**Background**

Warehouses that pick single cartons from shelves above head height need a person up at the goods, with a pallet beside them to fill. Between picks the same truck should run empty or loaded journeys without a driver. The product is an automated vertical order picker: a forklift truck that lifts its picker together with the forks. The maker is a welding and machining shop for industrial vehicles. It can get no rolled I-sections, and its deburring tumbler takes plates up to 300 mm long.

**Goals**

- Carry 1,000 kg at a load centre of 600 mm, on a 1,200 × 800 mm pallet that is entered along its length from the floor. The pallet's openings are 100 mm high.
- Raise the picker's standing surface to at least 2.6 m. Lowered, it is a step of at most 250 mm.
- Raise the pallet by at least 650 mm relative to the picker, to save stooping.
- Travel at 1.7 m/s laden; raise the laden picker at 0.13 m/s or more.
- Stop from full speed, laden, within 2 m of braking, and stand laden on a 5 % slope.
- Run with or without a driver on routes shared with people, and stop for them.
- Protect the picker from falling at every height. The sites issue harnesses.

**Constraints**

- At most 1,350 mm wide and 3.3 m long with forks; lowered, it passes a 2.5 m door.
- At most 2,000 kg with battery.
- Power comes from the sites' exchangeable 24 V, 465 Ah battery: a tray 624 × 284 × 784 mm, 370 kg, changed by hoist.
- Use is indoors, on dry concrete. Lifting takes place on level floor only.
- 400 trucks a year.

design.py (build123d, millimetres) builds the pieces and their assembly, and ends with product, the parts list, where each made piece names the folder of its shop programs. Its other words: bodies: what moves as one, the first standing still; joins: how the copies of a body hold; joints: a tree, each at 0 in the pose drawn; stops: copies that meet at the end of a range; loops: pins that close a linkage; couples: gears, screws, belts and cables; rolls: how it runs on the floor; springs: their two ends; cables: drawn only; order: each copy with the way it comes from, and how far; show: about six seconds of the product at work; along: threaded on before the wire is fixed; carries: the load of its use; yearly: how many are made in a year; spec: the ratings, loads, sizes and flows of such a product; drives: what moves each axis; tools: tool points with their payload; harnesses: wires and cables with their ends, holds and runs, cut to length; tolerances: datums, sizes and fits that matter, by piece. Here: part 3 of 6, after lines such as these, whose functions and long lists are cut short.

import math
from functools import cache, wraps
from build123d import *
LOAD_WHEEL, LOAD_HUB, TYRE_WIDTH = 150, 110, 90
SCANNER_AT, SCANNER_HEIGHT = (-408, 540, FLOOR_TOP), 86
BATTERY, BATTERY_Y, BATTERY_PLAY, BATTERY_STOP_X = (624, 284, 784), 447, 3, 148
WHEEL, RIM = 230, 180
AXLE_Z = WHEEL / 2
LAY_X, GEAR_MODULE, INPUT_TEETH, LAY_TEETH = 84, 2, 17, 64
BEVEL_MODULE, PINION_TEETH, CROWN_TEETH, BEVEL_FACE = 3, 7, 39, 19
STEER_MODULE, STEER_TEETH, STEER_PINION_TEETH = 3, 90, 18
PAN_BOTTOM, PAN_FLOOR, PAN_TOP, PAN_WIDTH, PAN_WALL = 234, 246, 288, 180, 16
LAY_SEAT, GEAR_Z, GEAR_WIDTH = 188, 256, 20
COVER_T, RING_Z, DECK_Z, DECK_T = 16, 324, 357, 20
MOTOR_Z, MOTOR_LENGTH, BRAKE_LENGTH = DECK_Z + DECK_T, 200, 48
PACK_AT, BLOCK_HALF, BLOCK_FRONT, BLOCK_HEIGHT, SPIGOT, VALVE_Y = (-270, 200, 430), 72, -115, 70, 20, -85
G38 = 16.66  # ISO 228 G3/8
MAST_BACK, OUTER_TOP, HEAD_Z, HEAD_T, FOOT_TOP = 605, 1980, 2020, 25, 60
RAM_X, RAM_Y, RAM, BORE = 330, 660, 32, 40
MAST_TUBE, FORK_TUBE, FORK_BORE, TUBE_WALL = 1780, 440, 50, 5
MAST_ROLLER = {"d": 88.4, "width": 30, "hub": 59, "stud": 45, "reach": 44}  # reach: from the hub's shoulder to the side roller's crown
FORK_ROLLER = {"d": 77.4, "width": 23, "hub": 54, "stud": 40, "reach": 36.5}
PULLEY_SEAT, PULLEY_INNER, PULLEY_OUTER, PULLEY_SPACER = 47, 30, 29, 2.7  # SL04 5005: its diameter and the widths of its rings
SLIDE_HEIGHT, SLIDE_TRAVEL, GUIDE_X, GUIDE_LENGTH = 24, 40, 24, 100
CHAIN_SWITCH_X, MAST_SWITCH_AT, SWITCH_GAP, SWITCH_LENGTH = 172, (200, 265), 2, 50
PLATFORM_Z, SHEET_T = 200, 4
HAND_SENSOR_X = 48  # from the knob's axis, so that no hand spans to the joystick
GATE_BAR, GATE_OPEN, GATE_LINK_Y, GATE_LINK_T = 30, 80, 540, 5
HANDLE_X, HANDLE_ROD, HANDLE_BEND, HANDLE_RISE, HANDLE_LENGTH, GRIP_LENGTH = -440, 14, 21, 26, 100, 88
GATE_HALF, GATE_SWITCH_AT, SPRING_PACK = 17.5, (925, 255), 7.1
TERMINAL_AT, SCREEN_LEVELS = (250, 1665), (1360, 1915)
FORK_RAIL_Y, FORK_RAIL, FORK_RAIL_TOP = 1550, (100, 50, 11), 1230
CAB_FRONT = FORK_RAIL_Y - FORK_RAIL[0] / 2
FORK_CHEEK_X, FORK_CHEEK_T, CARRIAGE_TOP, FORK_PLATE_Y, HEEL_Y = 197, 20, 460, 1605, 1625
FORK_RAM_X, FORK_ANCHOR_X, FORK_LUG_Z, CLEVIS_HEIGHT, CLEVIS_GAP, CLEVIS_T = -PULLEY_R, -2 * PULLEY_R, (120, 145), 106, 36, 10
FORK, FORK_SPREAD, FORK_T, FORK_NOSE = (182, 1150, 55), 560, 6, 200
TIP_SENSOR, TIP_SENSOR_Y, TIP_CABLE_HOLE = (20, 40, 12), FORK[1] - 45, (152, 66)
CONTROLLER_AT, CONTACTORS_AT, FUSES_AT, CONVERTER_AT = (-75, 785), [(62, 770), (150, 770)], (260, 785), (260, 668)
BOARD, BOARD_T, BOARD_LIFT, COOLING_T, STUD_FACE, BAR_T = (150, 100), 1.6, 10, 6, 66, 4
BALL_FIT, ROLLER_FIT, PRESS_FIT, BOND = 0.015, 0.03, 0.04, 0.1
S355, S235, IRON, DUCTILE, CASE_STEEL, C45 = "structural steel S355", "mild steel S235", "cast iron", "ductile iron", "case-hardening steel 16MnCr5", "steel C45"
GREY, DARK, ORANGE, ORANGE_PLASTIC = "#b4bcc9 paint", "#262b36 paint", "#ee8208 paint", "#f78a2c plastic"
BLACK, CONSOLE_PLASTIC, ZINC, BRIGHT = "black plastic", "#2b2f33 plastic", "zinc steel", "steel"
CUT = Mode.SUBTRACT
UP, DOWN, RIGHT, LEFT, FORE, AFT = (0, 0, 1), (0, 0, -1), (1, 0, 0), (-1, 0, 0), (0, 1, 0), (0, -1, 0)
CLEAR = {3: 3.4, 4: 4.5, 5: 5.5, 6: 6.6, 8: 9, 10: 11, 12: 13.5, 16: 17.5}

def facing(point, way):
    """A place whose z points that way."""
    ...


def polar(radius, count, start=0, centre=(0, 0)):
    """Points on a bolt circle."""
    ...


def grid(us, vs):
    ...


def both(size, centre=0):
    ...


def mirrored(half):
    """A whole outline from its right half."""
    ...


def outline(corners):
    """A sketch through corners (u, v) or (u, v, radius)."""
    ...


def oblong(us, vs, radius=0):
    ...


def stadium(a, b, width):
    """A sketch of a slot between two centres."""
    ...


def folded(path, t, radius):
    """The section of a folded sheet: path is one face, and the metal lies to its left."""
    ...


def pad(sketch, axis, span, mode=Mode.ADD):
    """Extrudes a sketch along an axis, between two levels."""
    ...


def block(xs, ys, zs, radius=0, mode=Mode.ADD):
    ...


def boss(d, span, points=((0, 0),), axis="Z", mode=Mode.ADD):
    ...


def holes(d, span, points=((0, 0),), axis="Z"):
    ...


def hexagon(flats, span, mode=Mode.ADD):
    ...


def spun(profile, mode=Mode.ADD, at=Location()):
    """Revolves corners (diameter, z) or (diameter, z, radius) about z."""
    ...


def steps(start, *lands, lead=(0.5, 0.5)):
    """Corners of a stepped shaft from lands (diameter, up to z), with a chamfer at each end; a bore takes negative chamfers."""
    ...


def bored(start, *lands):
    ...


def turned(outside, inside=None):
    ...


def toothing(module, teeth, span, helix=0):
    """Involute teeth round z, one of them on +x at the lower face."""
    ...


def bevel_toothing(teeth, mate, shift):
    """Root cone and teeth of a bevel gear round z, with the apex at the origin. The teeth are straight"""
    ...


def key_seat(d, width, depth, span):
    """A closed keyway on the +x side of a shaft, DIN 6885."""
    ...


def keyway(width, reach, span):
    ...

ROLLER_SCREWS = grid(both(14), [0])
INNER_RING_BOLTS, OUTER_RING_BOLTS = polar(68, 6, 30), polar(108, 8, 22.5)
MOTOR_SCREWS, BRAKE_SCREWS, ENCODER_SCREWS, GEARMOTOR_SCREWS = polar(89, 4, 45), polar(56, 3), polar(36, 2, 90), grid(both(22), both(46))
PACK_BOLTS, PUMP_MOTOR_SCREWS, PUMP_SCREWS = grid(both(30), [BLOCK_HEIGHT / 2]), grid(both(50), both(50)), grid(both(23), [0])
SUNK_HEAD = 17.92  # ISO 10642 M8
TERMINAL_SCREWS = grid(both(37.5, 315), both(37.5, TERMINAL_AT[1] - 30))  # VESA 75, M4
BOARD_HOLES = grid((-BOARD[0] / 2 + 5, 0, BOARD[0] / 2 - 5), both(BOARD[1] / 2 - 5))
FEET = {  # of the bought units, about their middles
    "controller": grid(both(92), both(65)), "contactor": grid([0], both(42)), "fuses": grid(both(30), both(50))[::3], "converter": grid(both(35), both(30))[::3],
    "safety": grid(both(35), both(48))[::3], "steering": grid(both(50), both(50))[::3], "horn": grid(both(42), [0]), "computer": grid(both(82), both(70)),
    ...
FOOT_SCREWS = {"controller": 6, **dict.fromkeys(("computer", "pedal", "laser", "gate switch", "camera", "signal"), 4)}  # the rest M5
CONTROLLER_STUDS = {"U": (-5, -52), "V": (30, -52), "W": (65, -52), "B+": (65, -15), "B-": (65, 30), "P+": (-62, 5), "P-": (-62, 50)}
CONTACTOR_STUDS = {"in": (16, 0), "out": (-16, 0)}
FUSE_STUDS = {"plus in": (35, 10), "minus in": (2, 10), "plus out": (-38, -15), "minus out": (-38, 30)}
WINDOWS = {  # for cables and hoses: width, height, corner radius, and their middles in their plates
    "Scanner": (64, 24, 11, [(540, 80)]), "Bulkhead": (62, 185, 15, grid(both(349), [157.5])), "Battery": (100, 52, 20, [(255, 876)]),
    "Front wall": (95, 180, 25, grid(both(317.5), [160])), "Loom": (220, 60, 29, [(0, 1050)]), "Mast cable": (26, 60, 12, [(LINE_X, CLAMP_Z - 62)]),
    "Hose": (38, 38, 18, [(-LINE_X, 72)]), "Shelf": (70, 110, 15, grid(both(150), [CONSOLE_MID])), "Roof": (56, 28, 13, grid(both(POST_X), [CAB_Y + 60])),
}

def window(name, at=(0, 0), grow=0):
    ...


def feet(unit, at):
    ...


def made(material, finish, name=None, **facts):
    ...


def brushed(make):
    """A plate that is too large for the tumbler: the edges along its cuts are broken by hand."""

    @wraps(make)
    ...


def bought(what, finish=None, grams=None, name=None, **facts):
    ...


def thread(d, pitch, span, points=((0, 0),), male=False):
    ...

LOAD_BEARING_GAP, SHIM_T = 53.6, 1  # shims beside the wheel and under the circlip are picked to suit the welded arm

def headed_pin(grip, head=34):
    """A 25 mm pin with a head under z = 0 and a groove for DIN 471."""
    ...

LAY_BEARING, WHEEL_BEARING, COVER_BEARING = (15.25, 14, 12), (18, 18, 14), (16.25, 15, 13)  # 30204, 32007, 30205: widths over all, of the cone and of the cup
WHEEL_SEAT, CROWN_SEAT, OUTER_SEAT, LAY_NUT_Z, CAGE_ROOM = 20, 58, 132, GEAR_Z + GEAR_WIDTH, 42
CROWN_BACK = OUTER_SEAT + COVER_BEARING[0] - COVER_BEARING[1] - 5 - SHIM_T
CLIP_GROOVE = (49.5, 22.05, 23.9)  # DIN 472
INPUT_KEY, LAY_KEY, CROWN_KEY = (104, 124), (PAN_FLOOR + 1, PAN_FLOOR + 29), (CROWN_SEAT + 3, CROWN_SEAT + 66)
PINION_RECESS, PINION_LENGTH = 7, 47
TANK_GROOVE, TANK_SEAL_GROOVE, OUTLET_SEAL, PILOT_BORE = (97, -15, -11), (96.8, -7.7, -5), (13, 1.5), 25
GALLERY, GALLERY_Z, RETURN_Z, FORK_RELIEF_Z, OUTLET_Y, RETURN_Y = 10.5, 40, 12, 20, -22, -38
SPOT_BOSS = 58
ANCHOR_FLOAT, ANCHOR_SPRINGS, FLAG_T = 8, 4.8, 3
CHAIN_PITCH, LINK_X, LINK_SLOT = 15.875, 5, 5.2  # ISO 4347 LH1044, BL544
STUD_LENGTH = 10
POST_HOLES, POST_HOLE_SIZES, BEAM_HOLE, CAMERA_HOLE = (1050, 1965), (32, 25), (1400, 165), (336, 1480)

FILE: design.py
ANCHOR_STOOL_TOP, ANCHOR_STOOL_T, STOOL_NOSE = 150, 25, 38


@made(S355, ORANGE)
def make_anchor_stool():  # takes the chain's fixed end, and hands its pull to the foot beside the cylinder
    with BuildPart() as part:
        block(both(33), (CAB_FRONT - FORK_RAIL_Y, STOOL_NOSE), (ANCHOR_STOOL_TOP - ANCHOR_STOOL_T, ANCHOR_STOOL_TOP))
        holes(CLEAR[16], (0, ANCHOR_STOOL_TOP))
    return part.part


@made(S355, ORANGE)
def make_stool_leg():
    with BuildPart() as part:
        pad(oblong((CAB_FRONT, FORK_RAIL_Y + STOOL_NOSE), (FOOT_TOP, ANCHOR_STOOL_TOP - ANCHOR_STOOL_T)), "X", both(5))
    return part.part


@made(S355, ORANGE)
def make_cylinder_steady():
    with BuildPart() as part:
        pad(outline(mirrored([(40, CAB_FRONT - FORK_RAIL_Y), (40, 40, 38)])), "Z", (0, 8))
        holes(FORK_BORE + 2 * TUBE_WALL + 1, (0, 8))
    return part.part


@made(S355, DARK)
def make_clevis_foot():
    with BuildPart() as part:
        block(both(30), both(CLEVIS_GAP / 2), (0, 20))
        holes(CLEAR[12], (0, 20))
    return part.part


@made(S355, DARK)
def make_clevis_lug():
    with BuildPart() as part:
        pad(outline(mirrored([(24, 0), (30, CLEVIS_HEIGHT + 28, 26)])), "Y", both(CLEVIS_T / 2))
        holes(25, both(CLEVIS_T / 2), [(0, CLEVIS_HEIGHT)], "Y")
    return part.part


@made(C45, BRIGHT)
def make_clevis_pin():
    with BuildPart() as part:
        headed_pin(CLEVIS_GAP + 2 * CLEVIS_T)
    return part.part


NOSE_ROOT = FORK[1] - FORK_NOSE


@made(S355, DARK)
@brushed
def make_fork():
    width, length, height = FORK
    with BuildPart() as part:
        pad(folded(mirrored([(width / 2, 0), (width / 2, height)]), FORK_T, 14), "Y", (0, NOSE_ROOT))
        pad(outline(mirrored([(width / 2 - 22, NOSE_ROOT), (28, length - 6, 20)])), "Z", (height - FORK_T, height))
        holes(4, (height - FORK_T, height), feet("tip", (0, TIP_SENSOR_Y)))
    return part.part


@made(S355, DARK)
@brushed
def make_fork_sole():
    with BuildPart() as part:
        block(both(FORK[0] / 2 - FORK_T), (0, 800), (0, 8))
    return part.part


@made(S355, DARK)
def make_fork_shoe():  # its taper runs out to the fork's full width, and steers a pallet past the channel's ends
    half = FORK[0] / 2
    with BuildPart() as part:
        pad(outline(mirrored([(half - 28, NOSE_ROOT - 80, 5), (half - 28, NOSE_ROOT), (half, NOSE_ROOT), (half, NOSE_ROOT + 15, 60), (36, FORK[1], 20)])), "Z", (-15, 0))
        pad(stadium((0, 0), (0, FORK[1] - 140), 40), "Z", (-15, 0), CUT)
        block(both(TIP_SENSOR[0] / 2 + 2), both(90, FORK[1]), (-15, 0), 4, CUT)  # shelters the tip sensor
        holes(8, (FORK[1] - 125, FORK[1]), [(0, -7.5)], "Y")
    return part.part


# ================================================================ electrics that are made
@made("aluminium 5052-H32", "aluminium")
def make_cooling_plate():
    with BuildPart() as part:
        block(both(105), both(100), (0, COOLING_T), 8)
        holes(CLEAR[6], (0, COOLING_T), FEET["controller"])
    return part.part


def bus_bar(pitch):
    pad(stadium((0, 0), (pitch, 0), 20), "Z", (0, BAR_T))
    holes(8.5, (0, BAR_T), [(0, 0), (pitch, 0)])


MINUS_PITCH = FUSES_AT[0] + FUSE_STUDS["minus out"][0] - CONTROLLER_AT[0] - CONTROLLER_STUDS["B-"][0]
PLUS_PITCH = (MINUS_PITCH - 4 * CONTACTOR_STUDS["in"][0]) / 3


@made("copper", "copper")
def make_plus_bar():
    with BuildPart() as part:
        bus_bar(PLUS_PITCH)
    return part.part


@made("copper", "copper")
def make_minus_bar():
    with BuildPart() as part:
        bus_bar(MINUS_PITCH)
    return part.part


def bare_board():
    block(both(BOARD[0] / 2), both(BOARD[1] / 2), (0, BOARD_T))
    holes(4.3, (0, BOARD_T), BOARD_HOLES)


@made("FR4", "green plastic")
def make_chassis_board():
    with BuildPart() as part:
        bare_board()
    return part.part


@made("FR4", "green plastic")
def make_cab_board():
    with BuildPart() as part:
        bare_board()
    return part.part


# ================================================================ standard parts
CAP_HEADS = {4: (7, 3), 5: (8.5, 4), 6: (10, 5), 8: (13, 6), 10: (16, 8), 12: (18, 10), 16: (24, 14)}  # head, key
BUTTON_HEADS = {4: (7.6, 2.2, 2.5), 5: (9.5, 2.75, 3), 6: (10.5, 3.3, 4), 8: (14, 4.4, 5)}  # head, height, key


@cache
def cap_screw(d, length):  # class 10.9, torqued with thread lock, which also seals those that reach oil
    @bought(f"ISO4762 M{d}x{length}", name=f"Cap screw M{d}x{length}")
    def make():
        with BuildPart() as part:
            turned(steps(-length, (d, 0), (CAP_HEADS[d][0], d), lead=(0.6, d / 12)))
            hexagon(CAP_HEADS[d][1], (0.45 * d, d), CUT)
        return part.part

    return make


@cache
def button_screw(d, length):
    @bought(f"ISO7380 M{d}x{length}", name=f"Button screw M{d}x{length} with nylon patch")
    def make():
        head, height, key = BUTTON_HEADS[d]
        with BuildPart() as part:
            turned([*steps(-length, (d, 0), (head, 0.15 * height), lead=(0.6, 0)), (0.9 * head, 0.4 * height), (0.45 * head, height)])
            hexagon(key, (0.4 * height, height), CUT)
        return part.part

    return make


@bought("ISO10642 M8x25", name="Countersunk screw M8x25 with nylon patch")
def make_stop_screw():
    with BuildPart() as part:
        turned([*steps(-25, (8, 4 - SUNK_HEAD / 2), lead=(0.6, 0)), (SUNK_HEAD, 0)])
        hexagon(5, (-3, 0), CUT)
    return part.part


def nut(name, what, d, flats, height, insert=0, **facts):
    @bought(what, name=name, **facts)
    def make():
        with BuildPart() as part:
            hexagon(flats, (0, height))
            if insert:
                turned([(0.93 * flats, height), (0.8 * flats, insert)])
            holes(d, (0, insert or height))
        return part.part

    return make


def shaft_nut(name, d, pitch, outside, height):
    @bought(f"self-locking shaft nut GUK M{d}x{pitch}", ZINC, name=name, threads=thread(d, pitch, (0, height)))
    def make():
        with BuildPart() as part:
            turned([(outside - 6, 0), (outside, 1), (outside, 0.65 * height), (outside - 5, 0.65 * height), (outside - 6, height)])
            holes(d, (0, height))
            with PolarLocations(outside / 2, 4):
                Box(4, 5, 2 * height, mode=CUT)
        return part.part

    return make


def ring(name, what, bore, outside, width, start=0, **facts):
    @bought(what, name=name, **facts)
    def make():
        with BuildPart() as part:
            boss(outside, (start, start + width))
            if bore:
                holes(bore, (start, start + width))
        return part.part

    return make


def bearing(name, what, bore, outside, width, cone=None, cup=None):
    """Of a taper roller bearing, the cone's back lies on z = 0 and the cup's on z = width."""
    race, cone, cup = bore + 0.32 * (outside - bore), cone or width, cup or width
    return ring(f"{name} inner ring", what, bore, race, cone, finish=BRIGHT), ring(f"{name} outer ring", what, race + 0.1, outside, cup, width - cup, finish=BRIGHT)


def o_ring(name, bore):
    @bought(f"ORING {bore}x2", name=name)
    def make():
        with BuildPart() as part:
            Torus(bore / 2 + 1, 1)
        return part.part

    return make


def side_clip(name, groove, outside, width, mouth):
    @bought(f"DIN6799 {groove}", name=name, flexible=True)
    def make():
        with BuildPart() as part:
            boss(outside, (0, width))
            holes(groove, (0, width))
            block((0, outside), both(mouth / 2), (0, width), mode=CUT)
        return part.part

    return make


def circlip(name, shaft, groove, width):
    @bought(f"retaining clip DIN 471 {shaft}x{width}", "blackened steel", name=name, material="spring steel", flexible=True)
    def make():
        with BuildPart() as part:
            boss(groove + 5, (0, width), [(-0.5, 0)])
            block((0, groove / 2 + 4.4), both(5), (0, width), 1.5)
            holes(groove, (0, width))
            holes(2, (0, width), grid([groove / 2 + 2.2], both(2.8)))
            block((0, groove), both(0.6), (0, width), mode=CUT)
        return part.part

    return make


def parallel_key(width, height, length):
    @bought(f"parallel key DIN 6885 A {width}x{height}x{length}", BRIGHT, name=f"Key {width}x{length}")
    def make():
        with BuildPart() as part:
            pad(stadium((0, width / 2), (0, length - width / 2), width), "X", (0, height))
        return part.part

    return make


@cache
def tube_plug(w, h, wall):
    @bought(f"end plug for {w}x{h} tube", BLACK, name=f"Tube plug {w}x{h}x{wall}", material="LDPE")
    def make():
        with BuildPart() as part:
            block(both(w / 2), both(h / 2), (0, 3), 1.5 * wall)
            chamfer(part.edges().group_by(Axis.Z)[-1], 1.5)
            block(both(w / 2 - wall + PRESS_FIT), both(h / 2 - wall + PRESS_FIT), (-6, 0), wall)
            block(both(w / 2 - wall - 2), both(h / 2 - wall - 2), (-6, 0), 1, CUT)
        return part.part

    return make


@cache
def edging(name, wall):  # a strip, cut to length and bent into its window; drawn as a closed ring
    @bought(f"rubber edging for {wall} mm plate, cut for a {WINDOWS[name][0]}x{WINDOWS[name][1]} opening", "black rubber", name=f"{name} edging", material="rubber EPDM")
    def make():
        with BuildPart() as part:
            for grow, span in ((0.6, (-wall - 1.5, -wall)), (0, (-wall, 0)), (3, (0, 1.5))):
                pad(window(name, grow=grow), "Z", span)
            pad(window(name, grow=-1.5), "Z", (-wall - 1.5, 1.5), CUT)
        return part.part

    return make


def grommet(name, wall, d=25):
    @bought(f"rubber grommet for a {d} mm hole in {wall} mm", "black rubber", name=name, material="rubber EPDM")
    def make():
        with BuildPart() as part:
            turned(steps(-wall - 2, (d + 1, -wall), (d, 0), (d + 5, 1.5), lead=(0.4, 0.4)), bored(-wall - 2, (d - 3, 1.5)))
        return part.part

    return make


make_anchor_nut = nut("Anchor nut", "ISO4032 M16", 16, 24, 14.8, finish="blackened steel")
make_nut, make_gate_nut = nut("Lock nut M8", "ISO7040 M8", 8, 13, 6.8, 9.2), nut("Gate nut", "ISO7040 M12", 12, 18, 10.8, 14.4)
make_panel_nut = nut("Panel nut", "panel nut M22x1.5", 22, 28, 6, finish=BLACK, threads=thread(22, 1.5, (0, 6)))
make_layshaft_locknut = shaft_nut("Layshaft locknut", 20, 1, 32, 9.6)
make_wheel_shaft_locknut = shaft_nut("Wheel shaft locknut", 25, 1.5, 38, 10.5)
make_cover_washer = ring("Cover washer", "ISO7089 M6", 6.4, 12, 1.6)
make_gate_washer = ring("Gate washer", "ISO7089 M12", 13, 24, 2.5)
make_screen_washer = ring("Screen washer", "wide nylon washer 5.3x15x1", 5.3, 15, 1, finish=BLACK, material="PA6")

MAST_WASHER_T = 5  # keeps the screws' tips out of the rollers' way, whichever shims are picked
make_mast_washer = ring("Mast washer", "hardened thick washer M16, 17x30x5", 17, 30, MAST_WASHER_T, finish=ZINC)
make_hood_washer = ring("Hood washer", "ISO7089 M8", 8.4, 16, 1.6)
make_dowel = ring("Dowel", "ISO2338 6x24", 0, 6, 24)
make_bracket_dowel = ring("Bracket dowel", "ISO2338 12x30", 0, 12, 30)
make_end_washer = ring("End washer", "shaft end washer 6.6x28x3", 6.6, 28, 3, finish="blackened steel")
make_pinion_shims, make_crown_shims, make_preload_shims = [
    ring(f"{name} shims", f"pack of shim washers DIN 988 {d}x{outside}, picked to 0.5 to 1.5", d + 0.1, outside, SHIM_T, finish=BRIGHT)
    for name, d, outside in (("Pinion", 20, 28), ("Crown", 30, 42), ("Preload", 25, 35))
]
make_axle_shim = ring("Axle shim", "shim washer DIN 988 25x35x1", 25.1, 35, SHIM_T, finish=BRIGHT)
make_anchor_springs = ring("Anchor springs", "six disc springs DIN 2093 C31.5 in series, 11.1 mm free, flat from 720 N", 16.3, 31.5, ANCHOR_SPRINGS, finish="blackened steel", material="spring steel")
make_switch_nut = nut("Switch nut", "thin lock nut M12x1", 12, 17, 4, finish=ZINC, threads=thread(12, 1, (0, 4)))
make_cover_o_ring, make_tank_o_ring, make_pump_o_ring = o_ring("Cover o ring", 128), o_ring("Tank o ring", 96), o_ring("Pump o ring", 9)
make_chain_pin_clip, make_link_pin_clip = side_clip("Chain pin clip", 5, 11, 0.7, 4.1), side_clip("Link pin clip", 8, 16, 1, 6.5)
make_circlip = circlip("Circlip", 25, 23.9, 1.2)
make_input_seal = ring("Input seal", "shaft seal DIN 3760 25x47x7", 25, 47, 7, finish="black rubber", material="rubber NBR")
make_wheel_seal = ring("Wheel seal", "shaft seal DIN 3760 44x62x8", 44, 62, 8, finish="black rubber", material="rubber NBR")
make_sealing_cap = ring("Sealing cap", "bore sealing cap 52x7", 0, 52, 7, finish="black rubber", material="rubber NBR")
make_piston_seal, make_fork_piston_seal = [
    ring(name, f"polyurethane piston lip seal {bore}x{bore - 8}x5.7", bore - 8, bore, 5.7, finish="blue rubber", material="TPU") for name, bore in (("Piston seal", BORE), ("Fork piston seal", FORK_BORE))
]
make_wiper = ring("Wiper", "polyurethane wiper 32x40x5", RAM, RAM + 8, 5, finish="blue rubber", material="TPU")
make_expander_plug = ring("Expander plug", "expander sealing plug 7x8", 0, 7.09, 8, finish=BRIGHT)
make_tank_clamp = ring("Tank clamp", "worm drive hose clip 100-120", 108, 110, 10, finish="stainless steel", flexible=True)
make_load_bearing_inner, make_load_bearing_outer = bearing("Load bearing", "ball bearing 6305-2RS", 25, 62, 17)
PULLEY_BEARING = "sealed double row full complement roller bearing SL04 5005-PP-C3, 25x47x30, 60 kN static"
make_pulley_bearing_inner = ring("Pulley bearing inner ring", PULLEY_BEARING, 25, 35, PULLEY_INNER, -PULLEY_INNER / 2, finish=BRIGHT)
make_pulley_bearing_outer = ring("Pulley bearing outer ring", PULLEY_BEARING, 35.1, PULLEY_SEAT, PULLEY_OUTER, -PULLEY_OUTER / 2, finish=BRIGHT)
make_input_bearing_inner, make_input_bearing_outer = bearing("Input bearing", "BEARING 6005", 25, 47, 12)
make_lay_bearing_inner, make_lay_bearing_outer = bearing("Lay bearing", "taper roller bearing 30204", 20, 47, *LAY_BEARING)
make_wheel_bearing_inner, make_wheel_bearing_outer = bearing("Wheel bearing", "taper roller bearing 32007", 35, 62, *WHEEL_BEARING)
make_cover_bearing_inner, make_cover_bearing_outer = bearing("Cover bearing", "taper roller bearing 30205", 25, 52, *COVER_BEARING)
make_grommet, make_floor_grommet, make_heel_grommet = grommet("Grommet", 5), grommet("Floor grommet", SHEET_T), grommet("Heel grommet", HEEL_Y - FORK_PLATE_Y, 12)
make_loom_grommet = grommet("Loom grommet", 5, POST_HOLE_SIZES[0])
make_small_key, make_gear_key, make_crown_key = parallel_key(6, 6, 20), parallel_key(6, 6, 28), parallel_key(8, 7, 63)


@bought("end link of leaf chain BL544, 90 kN", "blackened steel")
def make_chain_end_link():
    with BuildPart() as part:
        for x in both(LINK_X):
            pad(stadium((0, 0), (0, CHAIN_PITCH), 15), "X", both(2.45, x))
        boss(6, both(11.4), [(0, CHAIN_PITCH)], "X")
        holes(6.05, both(12), axis="X")
    return part.part


PIN_GROOVE = (24.3, 25.05)


@bought("hardened anchor pin of leaf chain BL544, with head and groove", BRIGHT)
def make_chain_pin():
    with BuildPart() as part:
        turned(steps(-2, (10, 0), (5.95, PIN_GROOVE[0]), (5, PIN_GROOVE[1]), (5.95, 27), lead=(0.5, 0.5)))
    return part.part


LINK_GRIP = GATE_BAR + GATE_LINK_T + 1.5


@bought("clevis pin 10x40, with head and groove", ZINC)
def make_link_pin():
    with BuildPart() as part:
        turned(steps(-2, (14, 0), (9.95, LINK_GRIP), (8, LINK_GRIP + 1.05), (9.95, 40)))
    return part.part


@bought("shoulder screw ISO 7379 8x100, M6, with thread lock", "blackened steel", threads=thread(6, 1, (0, -11), male=True))
def make_tensioner_guide():
    with BuildPart() as part:
        turned(steps(-11, (6, 0), (8, GUIDE_LENGTH), (13, GUIDE_LENGTH + 5.5)))
        hexagon(4, (GUIDE_LENGTH + 2, GUIDE_LENGTH + 5.5), CUT)
    return part.part


@bought("four disc springs DIN 2093 A25 in series, 8.2 mm free", "blackened steel", material="spring steel")
def make_gate_springs():
    pitch = SPRING_PACK / 4
    cone = pitch - 1.5
    with BuildPart() as part:
        inside = [(12.2, 0), (12.2, pitch - cone), (24, pitch), (12.2, pitch + cone), (12.2, 3 * pitch - cone), (24, 3 * pitch), (12.2, 3 * pitch + cone), (12.2, SPRING_PACK)]
        outside = [(14, 0), (25, cone), (25, 2 * pitch - cone), (14, 2 * pitch), (25, 2 * pitch + cone), (25, SPRING_PACK - cone), (14, SPRING_PACK)]
        turned(outside, inside)
    return part.part


@bought("sintered breather M5", "brass", threads=thread(5, 0.8, (0, -5), male=True))
def make_breather():
    with BuildPart() as part:
        turned(steps(-5, (5, 0), (7, 7)))
        hexagon(8, (0, 3))
        holes(2, (-5, 7))
    return part.part


@bought("bleed valve M8x1, taper thread, 400 bar", ZINC, threads=thread(8, 1, (0, -4.8), male=True))
def make_bleed_valve():
    with BuildPart() as part:
        turned(steps(-4.8, (8, 0), (6, 16)))
        hexagon(11, (0, 6))
        hexagon(8, (7, 11))
    return part.part


@bought("flanged plain bearing 16x18x12", BLACK, material="acetal (POM)")
def make_gate_bush():
    with BuildPart() as part:
        turned(steps(-11, (18 + PRESS_FIT, 0), (24, 1), lead=(0.3, 0)), steps(-11, (16.1, 1), lead=(0, 0)))
    return part.part


@bought("hexagon spacer M4x10, male and female", "brass", threads=thread(4, 0.7, (0, -6), male=True) + thread(4, 0.7, (BOARD_LIFT, 1.5)))
def make_board_spacer():
    with BuildPart() as part:
        hexagon(7, (0, BOARD_LIFT))
        boss(4, (-6, 0))
        holes(4, (1.5, BOARD_LIFT))
    return part.part


@bought("drain plug DIN 908 M12x1.5 with captive seal", ZINC, threads=thread(12, 1.5, (0, -12), male=True))
def make_oil_plug():
    with BuildPart() as part:
        turned(steps(-12, (12, 0), (17, 3)))
        hexagon(6, (-4, 3), CUT)
    return part.part


@bought("filler plug M12x1.5 with splash-proof vent valve", "brass", threads=thread(12, 1.5, (0, -12), male=True))
def make_filler_plug():
    with BuildPart() as part:
        turned(steps(-12, (12, 0), (14, 13)))
        hexagon(17, (0, 6))
    return part.part


@bought("retaining clip DIN 472 47x1.75", "blackened steel", material="spring steel", flexible=True)
def make_bore_circlip():
    with BuildPart() as part:
        boss(CLIP_GROOVE[0], (0, 1.75))
        holes(41.5, (0, 1.75), [(0.4, 0)])
        block((0, 30), both(4), (0, 1.75), mode=CUT)
        holes(1.6, (0, 1.75), grid([21.6], both(6.5)))
    return part.part


@bought("rubber handle grip for a 14 mm rod, with a ball end", "black rubber", material="rubber NBR")
def make_handle_grip():
    tip = GRIP_LENGTH
    with BuildPart() as part:
        spun([(0, 0), (19, 0, 1), (22, tip - 42, 40), (38, tip - 22, 18), (38, tip, 17), (0, tip)])
        holes(HANDLE_ROD + BOND, (0, tip - 6))
    return part.part


def tyre(d, bore):
    spun([(bore, -TYRE_WIDTH / 2), (d, -TYRE_WIDTH / 2, 6), (d, TYRE_WIDTH / 2, 6), (bore, TYRE_WIDTH / 2)])


@bought("polyurethane tread 230x90-180, bonded to its rim", "#8a5a22 rubber", material="TPU")
def make_drive_tyre():
    with BuildPart() as part:
        tyre(WHEEL, RIM + BOND)
    return part.part


@bought("polyurethane tread 150x90-110, bonded to its hub", "#8a5a22 rubber", material="TPU")
def make_load_tyre():
    with BuildPart() as part:
        tyre(LOAD_WHEEL, LOAD_HUB + BOND)
    return part.part


ROLLER_SHIMS, SIDE_ROLLER = 1.5, (42, 28)  # carrier: across, and from its back to the roller's crown


def combined_roller(name, d, width, hub, stud, reach):
    """Hub, ring, shim pack and side roller. The shims of a pair take up 3 mm of welding error each way, and later the wear."""
    what = f"combined mast roller {d}x{width} with {stud} mm weld-in stud, side roller adjustable by shims of 0 to 3 mm; ring and side roller come off for welding"
    across, back = SIDE_ROLLER[0], reach - SIDE_ROLLER[1]

    @bought(what, BRIGHT, name=f"{name} hub", material=S355)
    def make_hub():
        with BuildPart() as part:
            turned(steps(-STUD_LENGTH, (stud, 0), (hub, reach - 3), lead=(1, 0.5)))
            holes(across + 0.1, (back - ROLLER_SHIMS, reach))
        return part.part

    @bought(what, BRIGHT, name=f"{name} carrier")
    def make_carrier():  # the side roller and the carrier's two screws are drawn in one with it
        with BuildPart() as part:
            boss(across, (back, reach - 3))
            boss(26, both(8), [(0, reach - 13)], "X")
            for at in ROLLER_SCREWS:
                pad(outline(polar(2.3, 6, centre=at)), "Z", (reach - 6, reach), CUT)
        return part.part

    tread = ring(f"{name} ring", what, hub + 0.1, d, width, reach - 3.5 - width, finish=BRIGHT)
    return make_hub, tread, ring(f"{name} shims", what, 0, across - 0.5, ROLLER_SHIMS, back - ROLLER_SHIMS, finish=BRIGHT), make_carrier


MAST_ROLLER_PARTS = make_roller_hub, make_roller_ring, make_roller_shims, make_roller_carrier = combined_roller("Roller", **MAST_ROLLER)
FORK_ROLLER_PARTS = make_fork_roller_hub, make_fork_roller_ring, make_fork_roller_shims, make_fork_roller_carrier = combined_roller("Fork roller", **FORK_ROLLER)


# ================================================================ bought drives
BEVEL_SET = "lapped spiral bevel gear set 7:39, module 3, case-hardened"
SLEWING_RING = "sealed four-point slewing ring bearing 100x240x33"
TRACTION_MOTOR = "AC traction motor 24 V 2.3 kW, 7.2 N m at 3000 rpm, 21 N m peak, hollow shaft, with speed and winding temperature sensors"
BRAKE = "spring-applied brake 24 V 40 W 32 N m"
GEARMOTOR = "steering servo motor 24 V 300 W, geared 45:1, 40 N m, with absolute encoder"


@bought(BEVEL_SET, BRIGHT, material=CASE_STEEL, threads=thread(20, 1, (PAN_TOP - 1.5 - AXLE_Z, LAY_NUT_Z - 1 - AXLE_Z), male=True))
def make_bevel_pinion():
    with BuildPart() as part:
        bevel_toothing(PINION_TEETH, CROWN_TEETH, 0.5)
        turned(steps(58, (17, 62), (27, LAY_SEAT - SHIM_T - AXLE_Z), (20 + BALL_FIT, PAN_FLOOR - AXLE_Z), (20, PAN_TOP - 1.5 - AXLE_Z), lead=(0, 0.5)))
        key_seat(20, 6, 3.5, [z - AXLE_Z for z in LAY_KEY])
    return part.part


@bought(BEVEL_SET, BRIGHT, material=CASE_STEEL)
def make_crown_gear():
    back = CROWN_BACK - LAY_X
    with BuildPart() as part:
        bevel_toothing(CROWN_TEETH, PINION_TEETH, -0.5)
        turned(steps(15, (116, 26), (43, back), lead=(0, 0.5)))
        holes(70, (0, 13))
        boss(48, (CROWN_SEAT - LAY_X, 15))
        holes(30, (CROWN_SEAT - LAY_X, back))
        keyway(8, 18.3, (CROWN_SEAT - LAY_X, back))
    return part.part


@bought(SLEWING_RING, BRIGHT, 3200)
def make_slewing_inner_ring():
    with BuildPart() as part:
        turned(steps(0, (176, 13), (184, 21), (176, 30)), bored(0, (100, 30)))
        holes(CLEAR[10], (0, 30), INNER_RING_BOLTS)
        holes(18, (18, 30), INNER_RING_BOLTS)
    return part.part


@bought(SLEWING_RING, BRIGHT, 4500, threads=thread(10, 1.5, (33, 3), OUTER_RING_BOLTS))
def make_slewing_outer_ring():
    with BuildPart() as part:
        turned(steps(3, (240, 33)), bored(3, (176.1, 12.95), (184.1, 21.05), (176.1, 33)))
        holes(10, (3, 33), OUTER_RING_BOLTS)
    return part.part


def studs(points, face):
    """Terminal pads, 6 high, each with its M8 stud."""
    boss(18, (face, face + 6), points)
    boss(8, (face + 6, face + 20), points)


def stud_threads(points, face):
    return thread(8, 1.25, (face + 6, face + 20), points, male=True)


# plug, mouth and way out of each socket, in its unit's frame; a lead is a cable that the unit comes with
SOCKETS = {
    "Main controller": {"signal": ("M12 5", (-55, -85, 30), AFT), "motor": ("M12 8", (-50, -45, 70), UP)},
    "Traction motor stator": {"sensors": ("M12 8", (-65, 82, 178), LEFT)},
    "Contactor": {"coil": ("Mini-Fit 2x2", (0, -22, STUD_FACE + 6), UP)},
    "Fuse box": {"control": ("Mini-Fit 2x3", (-8, -32, 74), UP), "steering": ("Mega-Fit 2", (35, -32, 74), UP)},
    "Converter": {"in": ("Mini-Fit 2x3", (-30, 0, 48), UP), "out": ("Mini-Fit 2x2", (35, 0, 48), UP)},
    "Safety controller": {
        "left": ("M12 8", (-65, 20, 20), LEFT), "right": ("M12 8", (65, -22, 20), RIGHT), "tail": ("M12 8", (-35, -22, 55), UP), "encoder": ("M12 5", (-30, 10, 55), UP),
        "tilt": ("M12 5", (0, -44, 36), AFT), "angle": ("M12 5", (-65, -18, 30), LEFT), "deck": ("Micro-Fit 2x5", (35, 25, 53), UP), "board": ("Micro-Fit 2x12", (35, -5, 53), UP),
        "mast": ("Micro-Fit 2x6", (5, -28, 53), UP), "outputs": ("Micro-Fit 2x8", (-5, 29, 53), UP),
    },
    "Steering controller": {"supply": ("Mega-Fit 2", (45, 20, 50), UP), "motor": ("M23 8", (0, 0, 54), UP), "signal": ("Micro-Fit 2x2", (-40, 20, 50), UP), "enable": ("Micro-Fit 2", (-55, 30, 50), UP)},
    "Steering motor": {"motor": ("M23 8", (50, 0, 160), RIGHT)},
    "Traction encoder": {"signal": ("M12 5", (40, 0, 20), RIGHT)},
    "Brake body": {"coil": ("Superseal 2", (0, 75, 32), FORE)},
    "Horn": {"coil": ("Superseal 2", (0, 42, 20), FORE)},
    **dict.fromkeys(("Lift valve", "Lowering valve"), {"coil": ("Superseal 2", (0, 0, 68), UP)}),
    "Pressure sensor": {"signal": ("M12 5", (0, 0, 44), UP)},
    "Safety scanner": {"signal": ("M8 8", (16, -27, 28), AFT)},
    "Fork tip sensor": {"signal": ("lead", (0, TIP_SENSOR[1] / 2, 7.5), FORE)},
    "Angle encoder": {"signal": ("M12 5", (0, 0, 58), UP)},
    "Tilt sensor": {"signal": ("M12 5", (0, 0, 34), UP)},
    "Computer": {name: ("SMA" if name == "aerial" else "M12 5" if name == "bus" else "M12 8", (28 * k - 56, 100, 18), FORE) for k, name in enumerate(("bus", "camera", "aerial", "laser", "terminal"))},
    "Terminal": {"data": ("M12 8", (-40, -110, 24), AFT)},
    "Navigation laser": {"data": ("M12 8", (0, -62, 20), AFT)},
    "Pallet camera": {"data": ("M12 8", (-16, -49, 20), AFT)},
    "Aerial": {"radio": ("SMA", (0, 0, -44), DOWN)},
    **dict.fromkeys(("Stop button", "Push button", "Battery gauge", "Joystick", "Fork lever"), {"signal": ("Micro-Fit 2x2", (0, 0, -42), DOWN)}),
    **dict.fromkeys(("Key switch", "Steering sender"), {"signal": ("Micro-Fit 2x3", (0, 0, -42), DOWN)}),
    "Battery": {"power": ("SB175", (240, 0, BATTERY[2] + 48), AFT)},
    "Height encoder": {"signal": ("M8 3", (-44, -14, 16), LEFT)},
    "Blue spot": {"lamp": ("lead", (50, -34, 10), RIGHT)},
    "Flashing lamp": {"lamp": ("lead", (20, 0, 11), RIGHT)},
    "Signal lamp": {"lamp": ("M8 3", (-70, 25, 14), FORE)},
    "Work lamp": {"lamp": ("M8 3", (30, 0, -94), UP)},
    "Foot switch": {"signal": ("lead", (-40, -60, 10), AFT)},
    "Gate switch": {"signal": ("M8 4", (0, 0, 34), UP)},
    **dict.fromkeys(("Slack chain switch", "Mast switch"), {"signal": ("lead", (0, 0, SWITCH_LENGTH), UP)}),
}
SOCKET_SIZES = {"M8": (8,), "M12": (12,), "M23": (23,), "SMA": (6.4,), "Mini-Fit": (17, 13), "Mega-Fit": (16, 16), "Superseal": (17, 17), "SB175": (60, 30)}


def add_sockets(unit):
    for plug, mouth, out in SOCKETS[unit].values():
        size = (3 * int(plug.split()[-1].split("x")[-1]) + 4, 10) if plug.startswith("Micro-Fit") else SOCKET_SIZES[plug.split()[0]]
        for wall, depth, mode in ((0, 14, Mode.ADD), (1.2, 4, CUT)):
            with BuildSketch(mode=Mode.PRIVATE) as section:
                Circle(size[0] / 2 - wall) if len(size) == 1 else Rectangle(size[0] - 2 * wall, size[1] - 2 * wall)
            extrude(facing(mouth, out) * section.sketch, -depth, mode=mode)


PHASE_X, MOTOR_STUD_Y, MOTOR_STUD_Z = (-35, 0, 35), 106, 178
PHASE_THREADS = [{"male": True, "d": 8, "pitch": 1.25, "from": [x, MOTOR_STUD_Y, MOTOR_STUD_Z], "to": [x, MOTOR_STUD_Y + 14, MOTOR_STUD_Z]} for x in PHASE_X]


@bought(TRACTION_MOTOR, "#3a3d42 paint", 17000, threads=thread(6, 1, (MOTOR_LENGTH, MOTOR_LENGTH - 14), BRAKE_SCREWS) + PHASE_THREADS)
def make_traction_motor_stator():
    with BuildPart() as part:
        turned(steps(-4, (109.95, 0), (196, 12), (160, MOTOR_LENGTH), lead=(0.5, 4)), steps(-4, (35.1, 34), (96, 166), (20.1, MOTOR_LENGTH), lead=(0, 0)))
        holes(7, (30, 140), polar(80, 36, 5))
        block(both(55), (55, MOTOR_STUD_Y - 6), both(20, MOTOR_STUD_Z), 5)
        boss(18, (MOTOR_STUD_Y - 6, MOTOR_STUD_Y), grid(PHASE_X, [MOTOR_STUD_Z]), "Y")
        boss(8, (MOTOR_STUD_Y, MOTOR_STUD_Y + 14), grid(PHASE_X, [MOTOR_STUD_Z]), "Y")
        holes(CLEAR[8], (0, 12), MOTOR_SCREWS)
        holes(6, (MOTOR_LENGTH - 14, MOTOR_LENGTH), BRAKE_SCREWS)
        add_sockets("Traction motor stator")
    return part.part


@bought(TRACTION_MOTOR, BRIGHT, 7000)
def make_traction_motor_rotor():
    with BuildPart() as part:
        turned(steps(-25, (35, 34.2), (95, 165.8), (20, MOTOR_LENGTH + 30), (12, MOTOR_LENGTH + BRAKE_LENGTH + 20)))
        holes(20, (-25, 12))
        keyway(6, 12.8, (-25, 12))
        key_seat(20, 6, 3.5, (MOTOR_LENGTH + 4, MOTOR_LENGTH + 24))
    return part.part


@bought(BRAKE, ZINC, 3400, threads=thread(4, 0.7, (BRAKE_LENGTH, BRAKE_LENGTH - 10), ENCODER_SCREWS))
def make_brake_body():
    with BuildPart() as part:
        turned(steps(0, (130, 6), (122, 16), (130, BRAKE_LENGTH), lead=(0.5, 2)), steps(0, (42, 6), (100, 16), (42, BRAKE_LENGTH), lead=(0, 0)))
        holes(CLEAR[6], (0, BRAKE_LENGTH), BRAKE_SCREWS)
        holes(4, (BRAKE_LENGTH - 10, BRAKE_LENGTH), ENCODER_SCREWS)
        add_sockets("Brake body")
    return part.part


@bought(BRAKE, "dark grey plastic", 400)
def make_brake_disc():
    with BuildPart() as part:
        turned(steps(3, (38, 6.2), (96, 15.8), (38, 25)), bored(3, (20, 25)))
        keyway(6, 12.8, (3, 25))
    return part.part


@bought("two-channel safety encoder, 1024 pulses, 12 mm blind shaft, 24 V", "aluminium", 250)
def make_traction_encoder():
    with BuildPart() as part:
        pad(stadium(*ENCODER_SCREWS, 14), "Z", (0, 2))
        turned(steps(0, (58, 34), lead=(0, 2)))
        holes(12.2, (0, 22))
        holes(CLEAR[4], (0, 2), ENCODER_SCREWS)
        add_sockets("Traction encoder")
    return part.part


GEARMOTOR_LENGTH = 215


@bought(GEARMOTOR, "#3a3d42 paint", 5200)
def make_steering_motor():
    with BuildPart() as part:
        block(both(38), both(56), (0, 10), 10)
        turned(steps(-5, (61.95, 0), (72, 85), (76, 185), (60, GEARMOTOR_LENGTH), lead=(0.5, 3)))
        spun([(0, -5), (25.1, -5), (25.1, 10), (40.2, 10), (40.2, 30), (0, 30)], CUT)
        holes(CLEAR[8], (0, 10), GEARMOTOR_SCREWS)
        add_sockets("Steering motor")
    return part.part


STEER_PINION_Z = RING_Z - GEAR_WIDTH + 2
STEER_SHAFT_TIP = STEER_PINION_Z + PINION_RECESS + 1 - MOTOR_Z


@bought(GEARMOTOR, BRIGHT, 500, threads=thread(6, 1, (STEER_SHAFT_TIP, STEER_SHAFT_TIP + 16)))
def make_steering_motor_shaft():
    tip = STEER_SHAFT_TIP
    with BuildPart() as part:
        turned(steps(tip, (20, STEER_PINION_Z + PINION_LENGTH - MOTOR_Z), (25, 10.1), (40, 29.9)))
        key_seat(20, 6, 3.5, (tip + 6, tip + 34))
        holes(6, (tip, tip + 16))  # DIN 332 D M6
    return part.part


ANGLE_ENCODER = "two-channel absolute safety encoder for the wheel angle, 24 V, with measuring pinion of 18 teeth, module 3"


@bought(ANGLE_ENCODER, "aluminium", 400)
def make_angle_encoder():
    with BuildPart() as part:
        pad(stadium(*FEET["angle"], 16), "Z", (0, FOOT_T))
        turned(steps(-5, (61.95, 0), (66, 48), lead=(0.5, 2)))
        spun([(0, -5), (12.1, -5), (12.1, 10), (24.2, 10), (24.2, 30), (0, 30)], CUT)
        holes(CLEAR[5], (0, FOOT_T), FEET["angle"])
        add_sockets("Angle encoder")
    return part.part


@bought(ANGLE_ENCODER, BLACK, 120)
def make_angle_encoder_pinion():
    foot = STEER_PINION_Z + 3 - MOTOR_Z
    with BuildPart() as part:
        toothing(STEER_MODULE, STEER_PINION_TEETH, (foot, foot + 12))
        turned(steps(foot + 12, (12, 10.1), (24, 29.9), lead=(0, 0.5)))
    return part.part


# ================================================================ bought hydraulics
PUMP_MOTOR_LENGTH, PUMP_STUDS, PUMP_HEIGHT = 200, grid([-20], both(22)), 68
TANK, TANK_WALL = ((-85, 105), (-65, 62), (-375, -25)), 3  # the lifts draw 4.3 of its 7 litres of oil, which leaves 85 mm over the strainer


@bought("DC pump motor 24 V 3.2 kW 2800 rpm", "#1c1d20 paint", 11000, threads=stud_threads(PUMP_STUDS, PUMP_MOTOR_LENGTH))
def make_pump_motor():
    with BuildPart() as part:
        block(both(60), both(60), (0, 10), 10)
        turned(steps(-6, (PILOT_BORE - 0.03, 0), lead=(0.5, 0)))
        turned(steps(-45, (16, 0), (114, 160), (118, PUMP_MOTOR_LENGTH), lead=(1, 5)))
        block(both(2.5), both(10), (-45, -37), mode=CUT)
        holes(CLEAR[8], (0, 10), PUMP_MOTOR_SCREWS)
        studs(PUMP_STUDS, PUMP_MOTOR_LENGTH)
    return part.part


@bought("gear pump 4 cm3, 210 bar, with suction pipe and strainer", "aluminium", 1400)
def make_gear_pump():
    with BuildPart() as part:
        tip, strainer = SPIGOT + BLOCK_HEIGHT - 38, TANK[2][0] + SPIGOT + 7
        block(both(32), (-31, 28), (-PUMP_HEIGHT, 0), 12)
        turned(steps(0, (PILOT_BORE - 0.03, 6), lead=(0, 0.5)))
        boss(14, (0, tip - 8))
        pad(outline(mirrored([(2.4, 0), (2.4, tip - 1), (1.4, tip)])), "Y", both(6))
        turned(steps(strainer, (60, strainer + 20), (16, -PUMP_HEIGHT), lead=(3, 0)))
        holes(CLEAR[8], (-PUMP_HEIGHT, 0), PUMP_SCREWS)
        holes(7, (-25, 0), [(0, OUTLET_Y)])
    return part.part


@bought("power pack return pipe M10x1, 310 long", ZINC, threads=thread(10, 1, (0, -8), male=True))
def make_return_pipe():
    with BuildPart() as part:
        turned(steps(-8, (10, 0), (11, 302)), steps(-8, (7.5, 302), lead=(0, 0)))
    return part.part


@bought("power pack tank 8 litres, 100 mm beaded neck, side filler with breather cap, filled with oil", "white plastic", 6900, material="HDPE")
def make_oil_tank():
    roof, bead = TANK[2][1] - TANK_WALL, TANK_GROOVE[1] + 0.1
    with BuildPart() as part:
        block(*TANK, 25)
        boss(108, (TANK[2][1], -1))
        block(*[(low + TANK_WALL, high - TANK_WALL) for low, high in TANK], 25 - TANK_WALL, CUT)
        spun([(0, roof), (100, roof), (100, bead), (98.6, bead), (98.6, bead + 2), (100, bead + 3.5), (100, -3), (101.5, -1), (0, -1)], CUT)
        boss(28, (-150, -58), [(-12, -46)], "Y")
        spun([(0, -62), (32, -62), (32, -10), (44, -10), (44, 10, 3), (0, 10)], at=Pos(-12, -150))
    return part.part


def cartridge():
    turned(steps(-43, (12.9, -35), (9, -22), (12.9, -11), (18, 0), lead=(0.5, 0)))
    hexagon(24, (0, 8))


CARTRIDGE = thread(18, 1.5, (0, -11), male=True)


@bought("cartridge seat valve 2/2, shut both ways, manual override, M18x1.5, coil 24 V 18 W", BLACK, 320, threads=CARTRIDGE)
def make_lift_valve():
    with BuildPart() as part:
        cartridge()
        turned(steps(8, (30, 52), (26, 60)))
        add_sockets("Lift valve")
    return part.part


@bought("proportional lowering valve, manual override, M18x1.5, coil 24 V 20 W", BLACK, 380, threads=CARTRIDGE)
def make_lowering_valve():
    with BuildPart() as part:
        cartridge()
        turned(steps(8, (30, 56), (26, 60)))
        add_sockets("Lowering valve")
    return part.part


def relief_valve(name, bar):
    @bought(f"cartridge relief valve {bar} bar, M18x1.5", ZINC, 160, name, threads=CARTRIDGE)
    def make():
        with BuildPart() as part:
            cartridge()
            turned(steps(8, (20, 30), (8, 42)))
        return part.part

    return make


make_relief_valve, make_fork_relief_valve = relief_valve("Relief valve", 180), relief_valve("Fork relief valve", 140)


@bought("screw-in check valve M14x1.5", ZINC, threads=thread(14, 1.5, (0, -9), male=True))
def make_check_valve():
    with BuildPart() as part:
        turned(steps(-48, (8.9, -38), (6, -9), (14, 0), lead=(0.5, 0)))
        hexagon(19, (0, 7))
    return part.part


@bought("pressure sensor 250 bar, M12x1.5, 24 V", "stainless steel", 70, threads=thread(12, 1.5, (0, -7), male=True))
def make_pressure_sensor():
    with BuildPart() as part:
        turned(steps(-7, (12, 0), (18, 34)))
        hexagon(19, (0, 8))
        add_sockets("Pressure sensor")
    return part.part


PORT_THREAD, FITTING_LENGTH = thread(G38, 1.337, (0, -10), male=True), 22


def port_stud():
    turned(steps(-10, (G38, 0), (16, FITTING_LENGTH)))
    hexagon(22, (0, 8))


@bought("hose burst valve G3/8 with 24 degree cone", ZINC, 80, threads=PORT_THREAD)
def make_burst_valve():
    with BuildPart() as part:
        port_stud()
        holes(6, (-10, FITTING_LENGTH))
    return part.part


@bought("straight adaptor G3/8 with 24 degree cone", ZINC, 60, threads=PORT_THREAD)
def make_hose_adaptor():
    with BuildPart() as part:
        port_stud()
        holes(8, (-10, FITTING_LENGTH))
    return part.part


@bought("swivel run tee G3/8 with 24 degree cones", ZINC, 150, threads=PORT_THREAD)
def make_hose_tee():
    with BuildPart() as part:
        port_stud()
        boss(16, (FITTING_LENGTH - 1, 56))
        boss(15, (0, 26), [(0, 34)], "X")
        holes(8, (-10, 56))
        holes(7, (0, 26), [(0, 34)], "X")
    return part.part


# ================================================================ bought electrics
FOOT_T = 4


def housing(unit, width, height, depth):
    """A case on a foot plate that reaches out to the unit's screws."""
    reach = [max(abs(p[k]) for p in FEET[unit]) + 7 for k in (0, 1)]
    block(both(max(reach[0], width / 2)), both(max(reach[1], height / 2)), (0, FOOT_T), 4)
    block(both(width / 2), both(height / 2), (FOOT_T, depth), 4)
    holes(CLEAR[FOOT_SCREWS.get(unit, 5)], (0, FOOT_T), FEET[unit])


@bought("lead-acid traction battery 24 V 465 Ah, 12 cells in a steel tray, with SB175 socket", "#1c1d20 paint", 370000)
def make_battery():
    width, depth, height = BATTERY
    cells = grid((-202, 0, 202), (-100, -33, 33, 100))
    with BuildPart() as part:
        block(both(width / 2), both(depth / 2), (0, height), 6)
        block(both(width / 2 - 5), both(depth / 2 - 5), (height - 40, height), 3, CUT)
        for x, y in cells:
            block(both(98, x), both(31, y), (height - 40, height - 25))
        boss(32, (height - 25, height - 5), cells)
        for x in (-272, -132, -70, 70, 132, 272):
            pad(stadium((x, -100), (x, 100), 20), "Z", (height - 25, height - 15))
        holes(24, both(width), [(0, height - 20)], "X")
        block((210, 270), (10, 70), (height - 25, height + 63), 3)
        add_sockets("Battery")
    return part.part


@bought("traction and pump controller 24 V, 250 A three-phase and 270 A DC, CAN", BLACK, 2600, threads=stud_threads(CONTROLLER_STUDS.values(), STUD_FACE - COOLING_T))
def make_main_controller():
    with BuildPart() as part:
        housing("controller", 168, 150, STUD_FACE - COOLING_T)
        studs(CONTROLLER_STUDS.values(), STUD_FACE - COOLING_T)
        add_sockets("Main controller")
    return part.part


@bought("main contactor 24 V 250 A with mirror contact, coil 12 W", BLACK, 650, threads=stud_threads(CONTACTOR_STUDS.values(), STUD_FACE))
def make_contactor():
    with BuildPart() as part:
        housing("contactor", 56, 66, STUD_FACE)
        studs(CONTACTOR_STUDS.values(), STUD_FACE)
        add_sockets("Contactor")
    return part.part


@bought("fuse box 32 V with minus rail: 200 A main, 20 A steering, 15 A converter, 2 A key", BLACK, 450, threads=stud_threads(FUSE_STUDS.values(), STUD_FACE))
def make_fuse_box():
    with BuildPart() as part:
        housing("fuses", 110, 86, STUD_FACE)
        studs(FUSE_STUDS.values(), STUD_FACE)
        add_sockets("Fuse box")
    return part.part


@bought("DC converter 24 V to stabilised 24 V, 300 W", "aluminium", 450)
def make_converter():
    with BuildPart() as part:
        housing("converter", 100, 44, 40)
        add_sockets("Converter")
    return part.part


@bought("two-channel safety controller 24 V with speed and angle monitor, scanner bus, CAN, separate sensor supply and pulse-tested 2 A outputs", "yellow plastic", 500)
def make_safety_controller():
    with BuildPart() as part:
        housing("safety", 110, 80, 45)
        add_sockets("Safety controller")
    return part.part


@bought("two-axis tilt sensor 24 V, two channels, gyro-compensated", "aluminium", 120)
def make_tilt_sensor():
    with BuildPart() as part:
        housing("tilt", 36, 34, 22)
        add_sockets("Tilt sensor")
    return part.part


@bought("steering controller 24 V 40 A with two-channel safe torque off, CAN", BLACK, 700)
def make_steering_controller():
    with BuildPart() as part:
        housing("steering", 130, 84, 42)
        add_sockets("Steering controller")
    return part.part


@bought("horn 24 V 12 W", BLACK, 180)
def make_horn():
    with BuildPart() as part:
        housing("horn", 30, 20, 8)
        turned(steps(FOOT_T, (40, 14), (68, 30), lead=(0, 4)))
        add_sockets("Horn")
    return part.part


@bought("fanless navigation computer 24 V 25 W with radio, CAN and Ethernet", "#1c1d20 paint", 1200)
def make_computer():
    with BuildPart() as part:
        housing("computer", 146, 180, 36)
        add_sockets("Computer")
        for x in range(-60, 61, 12):
            block(both(3, x), both(90), (31, 36), mode=CUT)
    return part.part


@bought("safety laser scanner 24 V 4 W, 270 degrees, 4 m, 16 sets of protective and warning fields switched over a safety bus", "#1c1d20 plastic", 250)
def make_safety_scanner():
    with BuildPart() as part:
        pad(stadium(*FEET["scanner"], 14), "Z", (0, FOOT_T))
        block(both(30), (-26, 30), (0, 48), 4)
        holes(CLEAR[5], (0, FOOT_T), FEET["scanner"])
        add_sockets("Safety scanner")  # its blind 90 degrees lie on the socket's side
        spun([(0, 48), (50, 48), (57, 78), (57, SCANNER_HEIGHT, 3), (0, SCANNER_HEIGHT)])
    return part.part


@bought("navigation laser scanner 24 V 10 W, 360 degrees", "#c8c8c0 paint", 900)
def make_navigation_laser():
    with BuildPart() as part:
        turned(steps(0, (136, FOOT_T), (104, 62), (92, 100), (100, 112), lead=(0, 3)))
        holes(CLEAR[4], (0, FOOT_T), FEET["laser"])
        add_sockets("Navigation laser")
    return part.part


@bought("draw-wire encoder 2000 mm, absolute, 24 V", "aluminium", 400)
def make_height_encoder():
    with BuildPart() as part:
        housing("draw wire", 72, 50, 54)
        boss(10, (54, 62))
        add_sockets("Height encoder")
    return part.part


BLUE_SPOT = "blue spot floor lamp 24 V 8 W with M8 pivot boss"


@bought(BLUE_SPOT, "#1c1d20 paint", 450, threads=[{"male": False, "d": 8, "pitch": 1.25, "from": [SPOT_BOSS, 0, 0], "to": [SPOT_BOSS - 17, 0, 0]}])
def make_blue_spot():
    with BuildPart() as part:
        spun([(0, -35), (70, -35, 12), (108, -5, 20), (108, 45, 4), (66, 45), (66, 38), (0, 38)])
        boss(26, (30, SPOT_BOSS), axis="X")
        boss(12, (30, 50), [(-34, 10)], "X")
        holes(8, (SPOT_BOSS - 17, SPOT_BOSS), axis="X")
    return part.part


@bought(BLUE_SPOT, "#b8dcff plastic", 40)
def make_blue_spot_lens():
    with BuildPart() as part:
        spun([(0, 38), (66, 38), (66, 50, 8), (0, 54)])
    return part.part


@bought("flashing lamp 24 V 3 W", "#e8d0d0 plastic", 60)
def make_flashing_lamp():
    with BuildPart() as part:
        pad(stadium(*FEET["flasher"], 13), "Z", (0, FOOT_T))
        spun([(0, 0), (40, 0), (40, 24, 14), (0, 24)])
        holes(CLEAR[5], (0, FOOT_T), FEET["flasher"])
    return part.part


@bought("LED signal lamp bar 24 V 3 W", "#d8d4b0 plastic", 250)
def make_signal_lamp():
    with BuildPart() as part:
        housing("signal", 176, 34, 26)
        add_sockets("Signal lamp")
    return part.part


LAMP_HEAD = Pos(62, 0, -145) * Rot(Y=12)


@bought("LED work lamp 24 V 12 W on a ball arm, M8 socket", "#1c1d20 paint", 800, threads=thread(8, 1.25, (0, -14)))
def make_work_lamp():
    with BuildPart() as part:
        with Locations(LAMP_HEAD):
            Box(160, 54, 72)
        fillet(part.edges(), 20)
        turned(steps(-120, (14, -52), (26, -30), (14, -10), (30, 0)))
        holes(8, (-14, 0))
        add_sockets("Work lamp")
    return part.part


@bought("vehicle terminal with 12 inch touchscreen, 24 V 25 W, VESA 75", "#3a3d3c plastic", 2600, threads=thread(4, 0.7, (0, 10), [(TERMINAL_AT[0] - x, z - TERMINAL_AT[1]) for x, z in TERMINAL_SCREWS]))
def make_terminal():
    with BuildPart() as part:
        block(both(128), both(100), (0, 48), 14)
        block(both(112), both(84), (46, 48), 3, CUT)
        holes(4, (0, 10), [(TERMINAL_AT[0] - x, z - TERMINAL_AT[1]) for x, z in TERMINAL_SCREWS])
        add_sockets("Terminal")
    return part.part


@bought("self-adhesive panoramic mirror 155x30", "#3a3d42 plastic", 120)
def make_mirror():
    with BuildPart() as part:
        pad(outline([(-78, 0), (-78, -30, 12), (78, -30, 12), (78, 0)]), "Y", both(12))
    return part.part


@bought("dead man foot switch 24 V, two contacts", "dark grey plastic", 600)
def make_foot_switch():
    with BuildPart() as part:
        housing("pedal", 196, 120, 18)
    return part.part

@bought("inductive safety gate switch 24 V, two outputs, 8 mm range, slotted foot", BLACK, 30)
def make_gate_switch():
    with BuildPart() as part:
        housing("gate switch", 32, 22, 26)
        for _, y in FEET["gate switch"]:
            pad(stadium((-2, y), (2, y), CLEAR[4]), "Z", (0, FOOT_T), CUT)
        add_sockets("Gate switch")
    return part.part


def barrel_switch(name, reach):
    @bought(f"inductive safety switch M12x1, 24 V, two outputs, {reach} mm range, with cable", "stainless steel", 40, name, threads=thread(12, 1, (SWITCH_LENGTH - 6, 0), male=True))
    def make():
        with BuildPart() as part:
            turned(steps(0, (12, SWITCH_LENGTH - 6), (10, SWITCH_LENGTH)))
        return part.part

    return make


make_slack_chain_switch, make_mast_switch = barrel_switch("Slack chain switch", 4), barrel_switch("Mast switch", 6)


TIP_SENSOR_SEAT = 7


@bought("photoelectric fork tip sensor 24 V, 300 mm range, with test input and a moulded-in lead", BLACK, 15)
def make_fork_tip_sensor():
    width, length, height = TIP_SENSOR
    with BuildPart() as part:
        block(both(width / 2), both(length / 2), (0, height), 2)
        holes(CLEAR[4], (0, height), FEET["tip"])
        holes(8.5, (TIP_SENSOR_SEAT, height), FEET["tip"])
        holes(6, (-length / 2, 1 - length / 2), grid(both(4), [height / 2]), "Y")
    return part.part


@bought("3D pallet camera 24 V 10 W, Ethernet", "#1c1d20 paint", 500)
def make_pallet_camera():
    with BuildPart() as part:
        housing("camera", 56, 78, 60)
        add_sockets("Pallet camera")
        holes(24, (58, 60), grid([0], both(18)))
    return part.part


def panel_neck(unit):
    """The threaded neck and contact body of a control for a 22 mm hole."""
    turned(steps(-40, (19, -16), (22, 0), lead=(1, 0)))
    add_sockets(unit)


NECK = thread(22, 1.5, (0, -16), male=True)


@bought("emergency stop button 22 mm, two contacts, 24 V 4 A", "#8c1410 plastic", 70, threads=NECK)
def make_stop_button():
    with BuildPart() as part:
        panel_neck("Stop button")
        spun([(0, 0), (30, 0), (30, 8), (20, 8), (20, 18), (40, 18), (40, 32, 9), (0, 34)])
    return part.part


@bought("key switch 22 mm, off - manual - automatic, three contacts, 24 V 4 A", BLACK, 70, threads=NECK)
def make_key_switch():
    with BuildPart() as part:
        panel_neck("Key switch")
        turned(steps(0, (32, 14), lead=(0, 2)))
        pad(oblong(both(16), (12, 46), 10), "Y", both(3))
    return part.part


@bought("flush push button 22 mm, one contact, 24 V 4 A", BLACK, 40, threads=NECK)
def make_push_button():  # the reset on the deck, and the horn in the cab
    with BuildPart() as part:
        panel_neck("Push button")
        turned(steps(0, (30, 7), (23, 9), lead=(0, 1)))
    return part.part


@bought("fingertip lever 24 V, one axis, spring-centred, for a 22 mm hole", BLACK, 80, threads=NECK)
def make_fork_lever():
    with BuildPart() as part:
        panel_neck("Fork lever")
        turned(steps(0, (34, 12), lead=(0, 4)))
        pad(outline(mirrored([(6, 12), (11, 48, 5)])), "Y", both(4))
    return part.part


@bought("battery gauge 24 V for a 22 mm hole", "#e8e0c0 plastic", 60, threads=NECK)
def make_battery_gauge():
    with BuildPart() as part:
        panel_neck("Battery gauge")
        turned(steps(0, (52, 10), lead=(0, 2)))
    return part.part


STEERING_KNOB = "steering hand wheel with encoder, friction damper and capacitive hand sensor with two outputs, 24 V"


@bought(STEERING_KNOB, BLACK, 160, threads=NECK)
def make_steering_sender():
    with BuildPart() as part:
        panel_neck("Steering sender")
        boss(50, (0, 14))
        pad(stadium((0, 0), (-HAND_SENSOR_X, 0), 24), "Z", (6, 14))  # the hand sensor, under the rim's far side from the joystick
        spun([(0, 2), (20.2, 2), (20.2, 8), (12.1, 8), (12.1, 14), (0, 14)], CUT)
    return part.part


@bought(STEERING_KNOB, BLACK, 200)
def make_steering_knob():
    with BuildPart() as part:
        spun([(0, 2.1), (20, 2.1), (20, 7.9), (12, 7.9), (12, 18), (120, 22, 6), (120, 40, 8), (0, 40)])
        spun([(0, 40), (18, 40), (30, 70, 10), (0, 70)], at=Pos(X=38))
    return part.part


@bought("two-axis travel and lift joystick 24 V for a 22 mm hole", BLACK, 180, threads=NECK)
def make_joystick():
    with BuildPart() as part:
        panel_neck("Joystick")
        spun([(0, 0), (52, 0), (52, 6), (16, 28), (16, 40), (38, 62, 12), (30, 84, 10), (0, 84)])
    return part.part


@bought("dual-band radio aerial, dome for a 22 mm hole", "#2a2418 plastic", 150, threads=NECK)
def make_aerial():
    with BuildPart() as part:
        panel_neck("Aerial")
        spun([(0, 0), (72, 0), (60, 70, 22), (0, 70)])
    return part.part
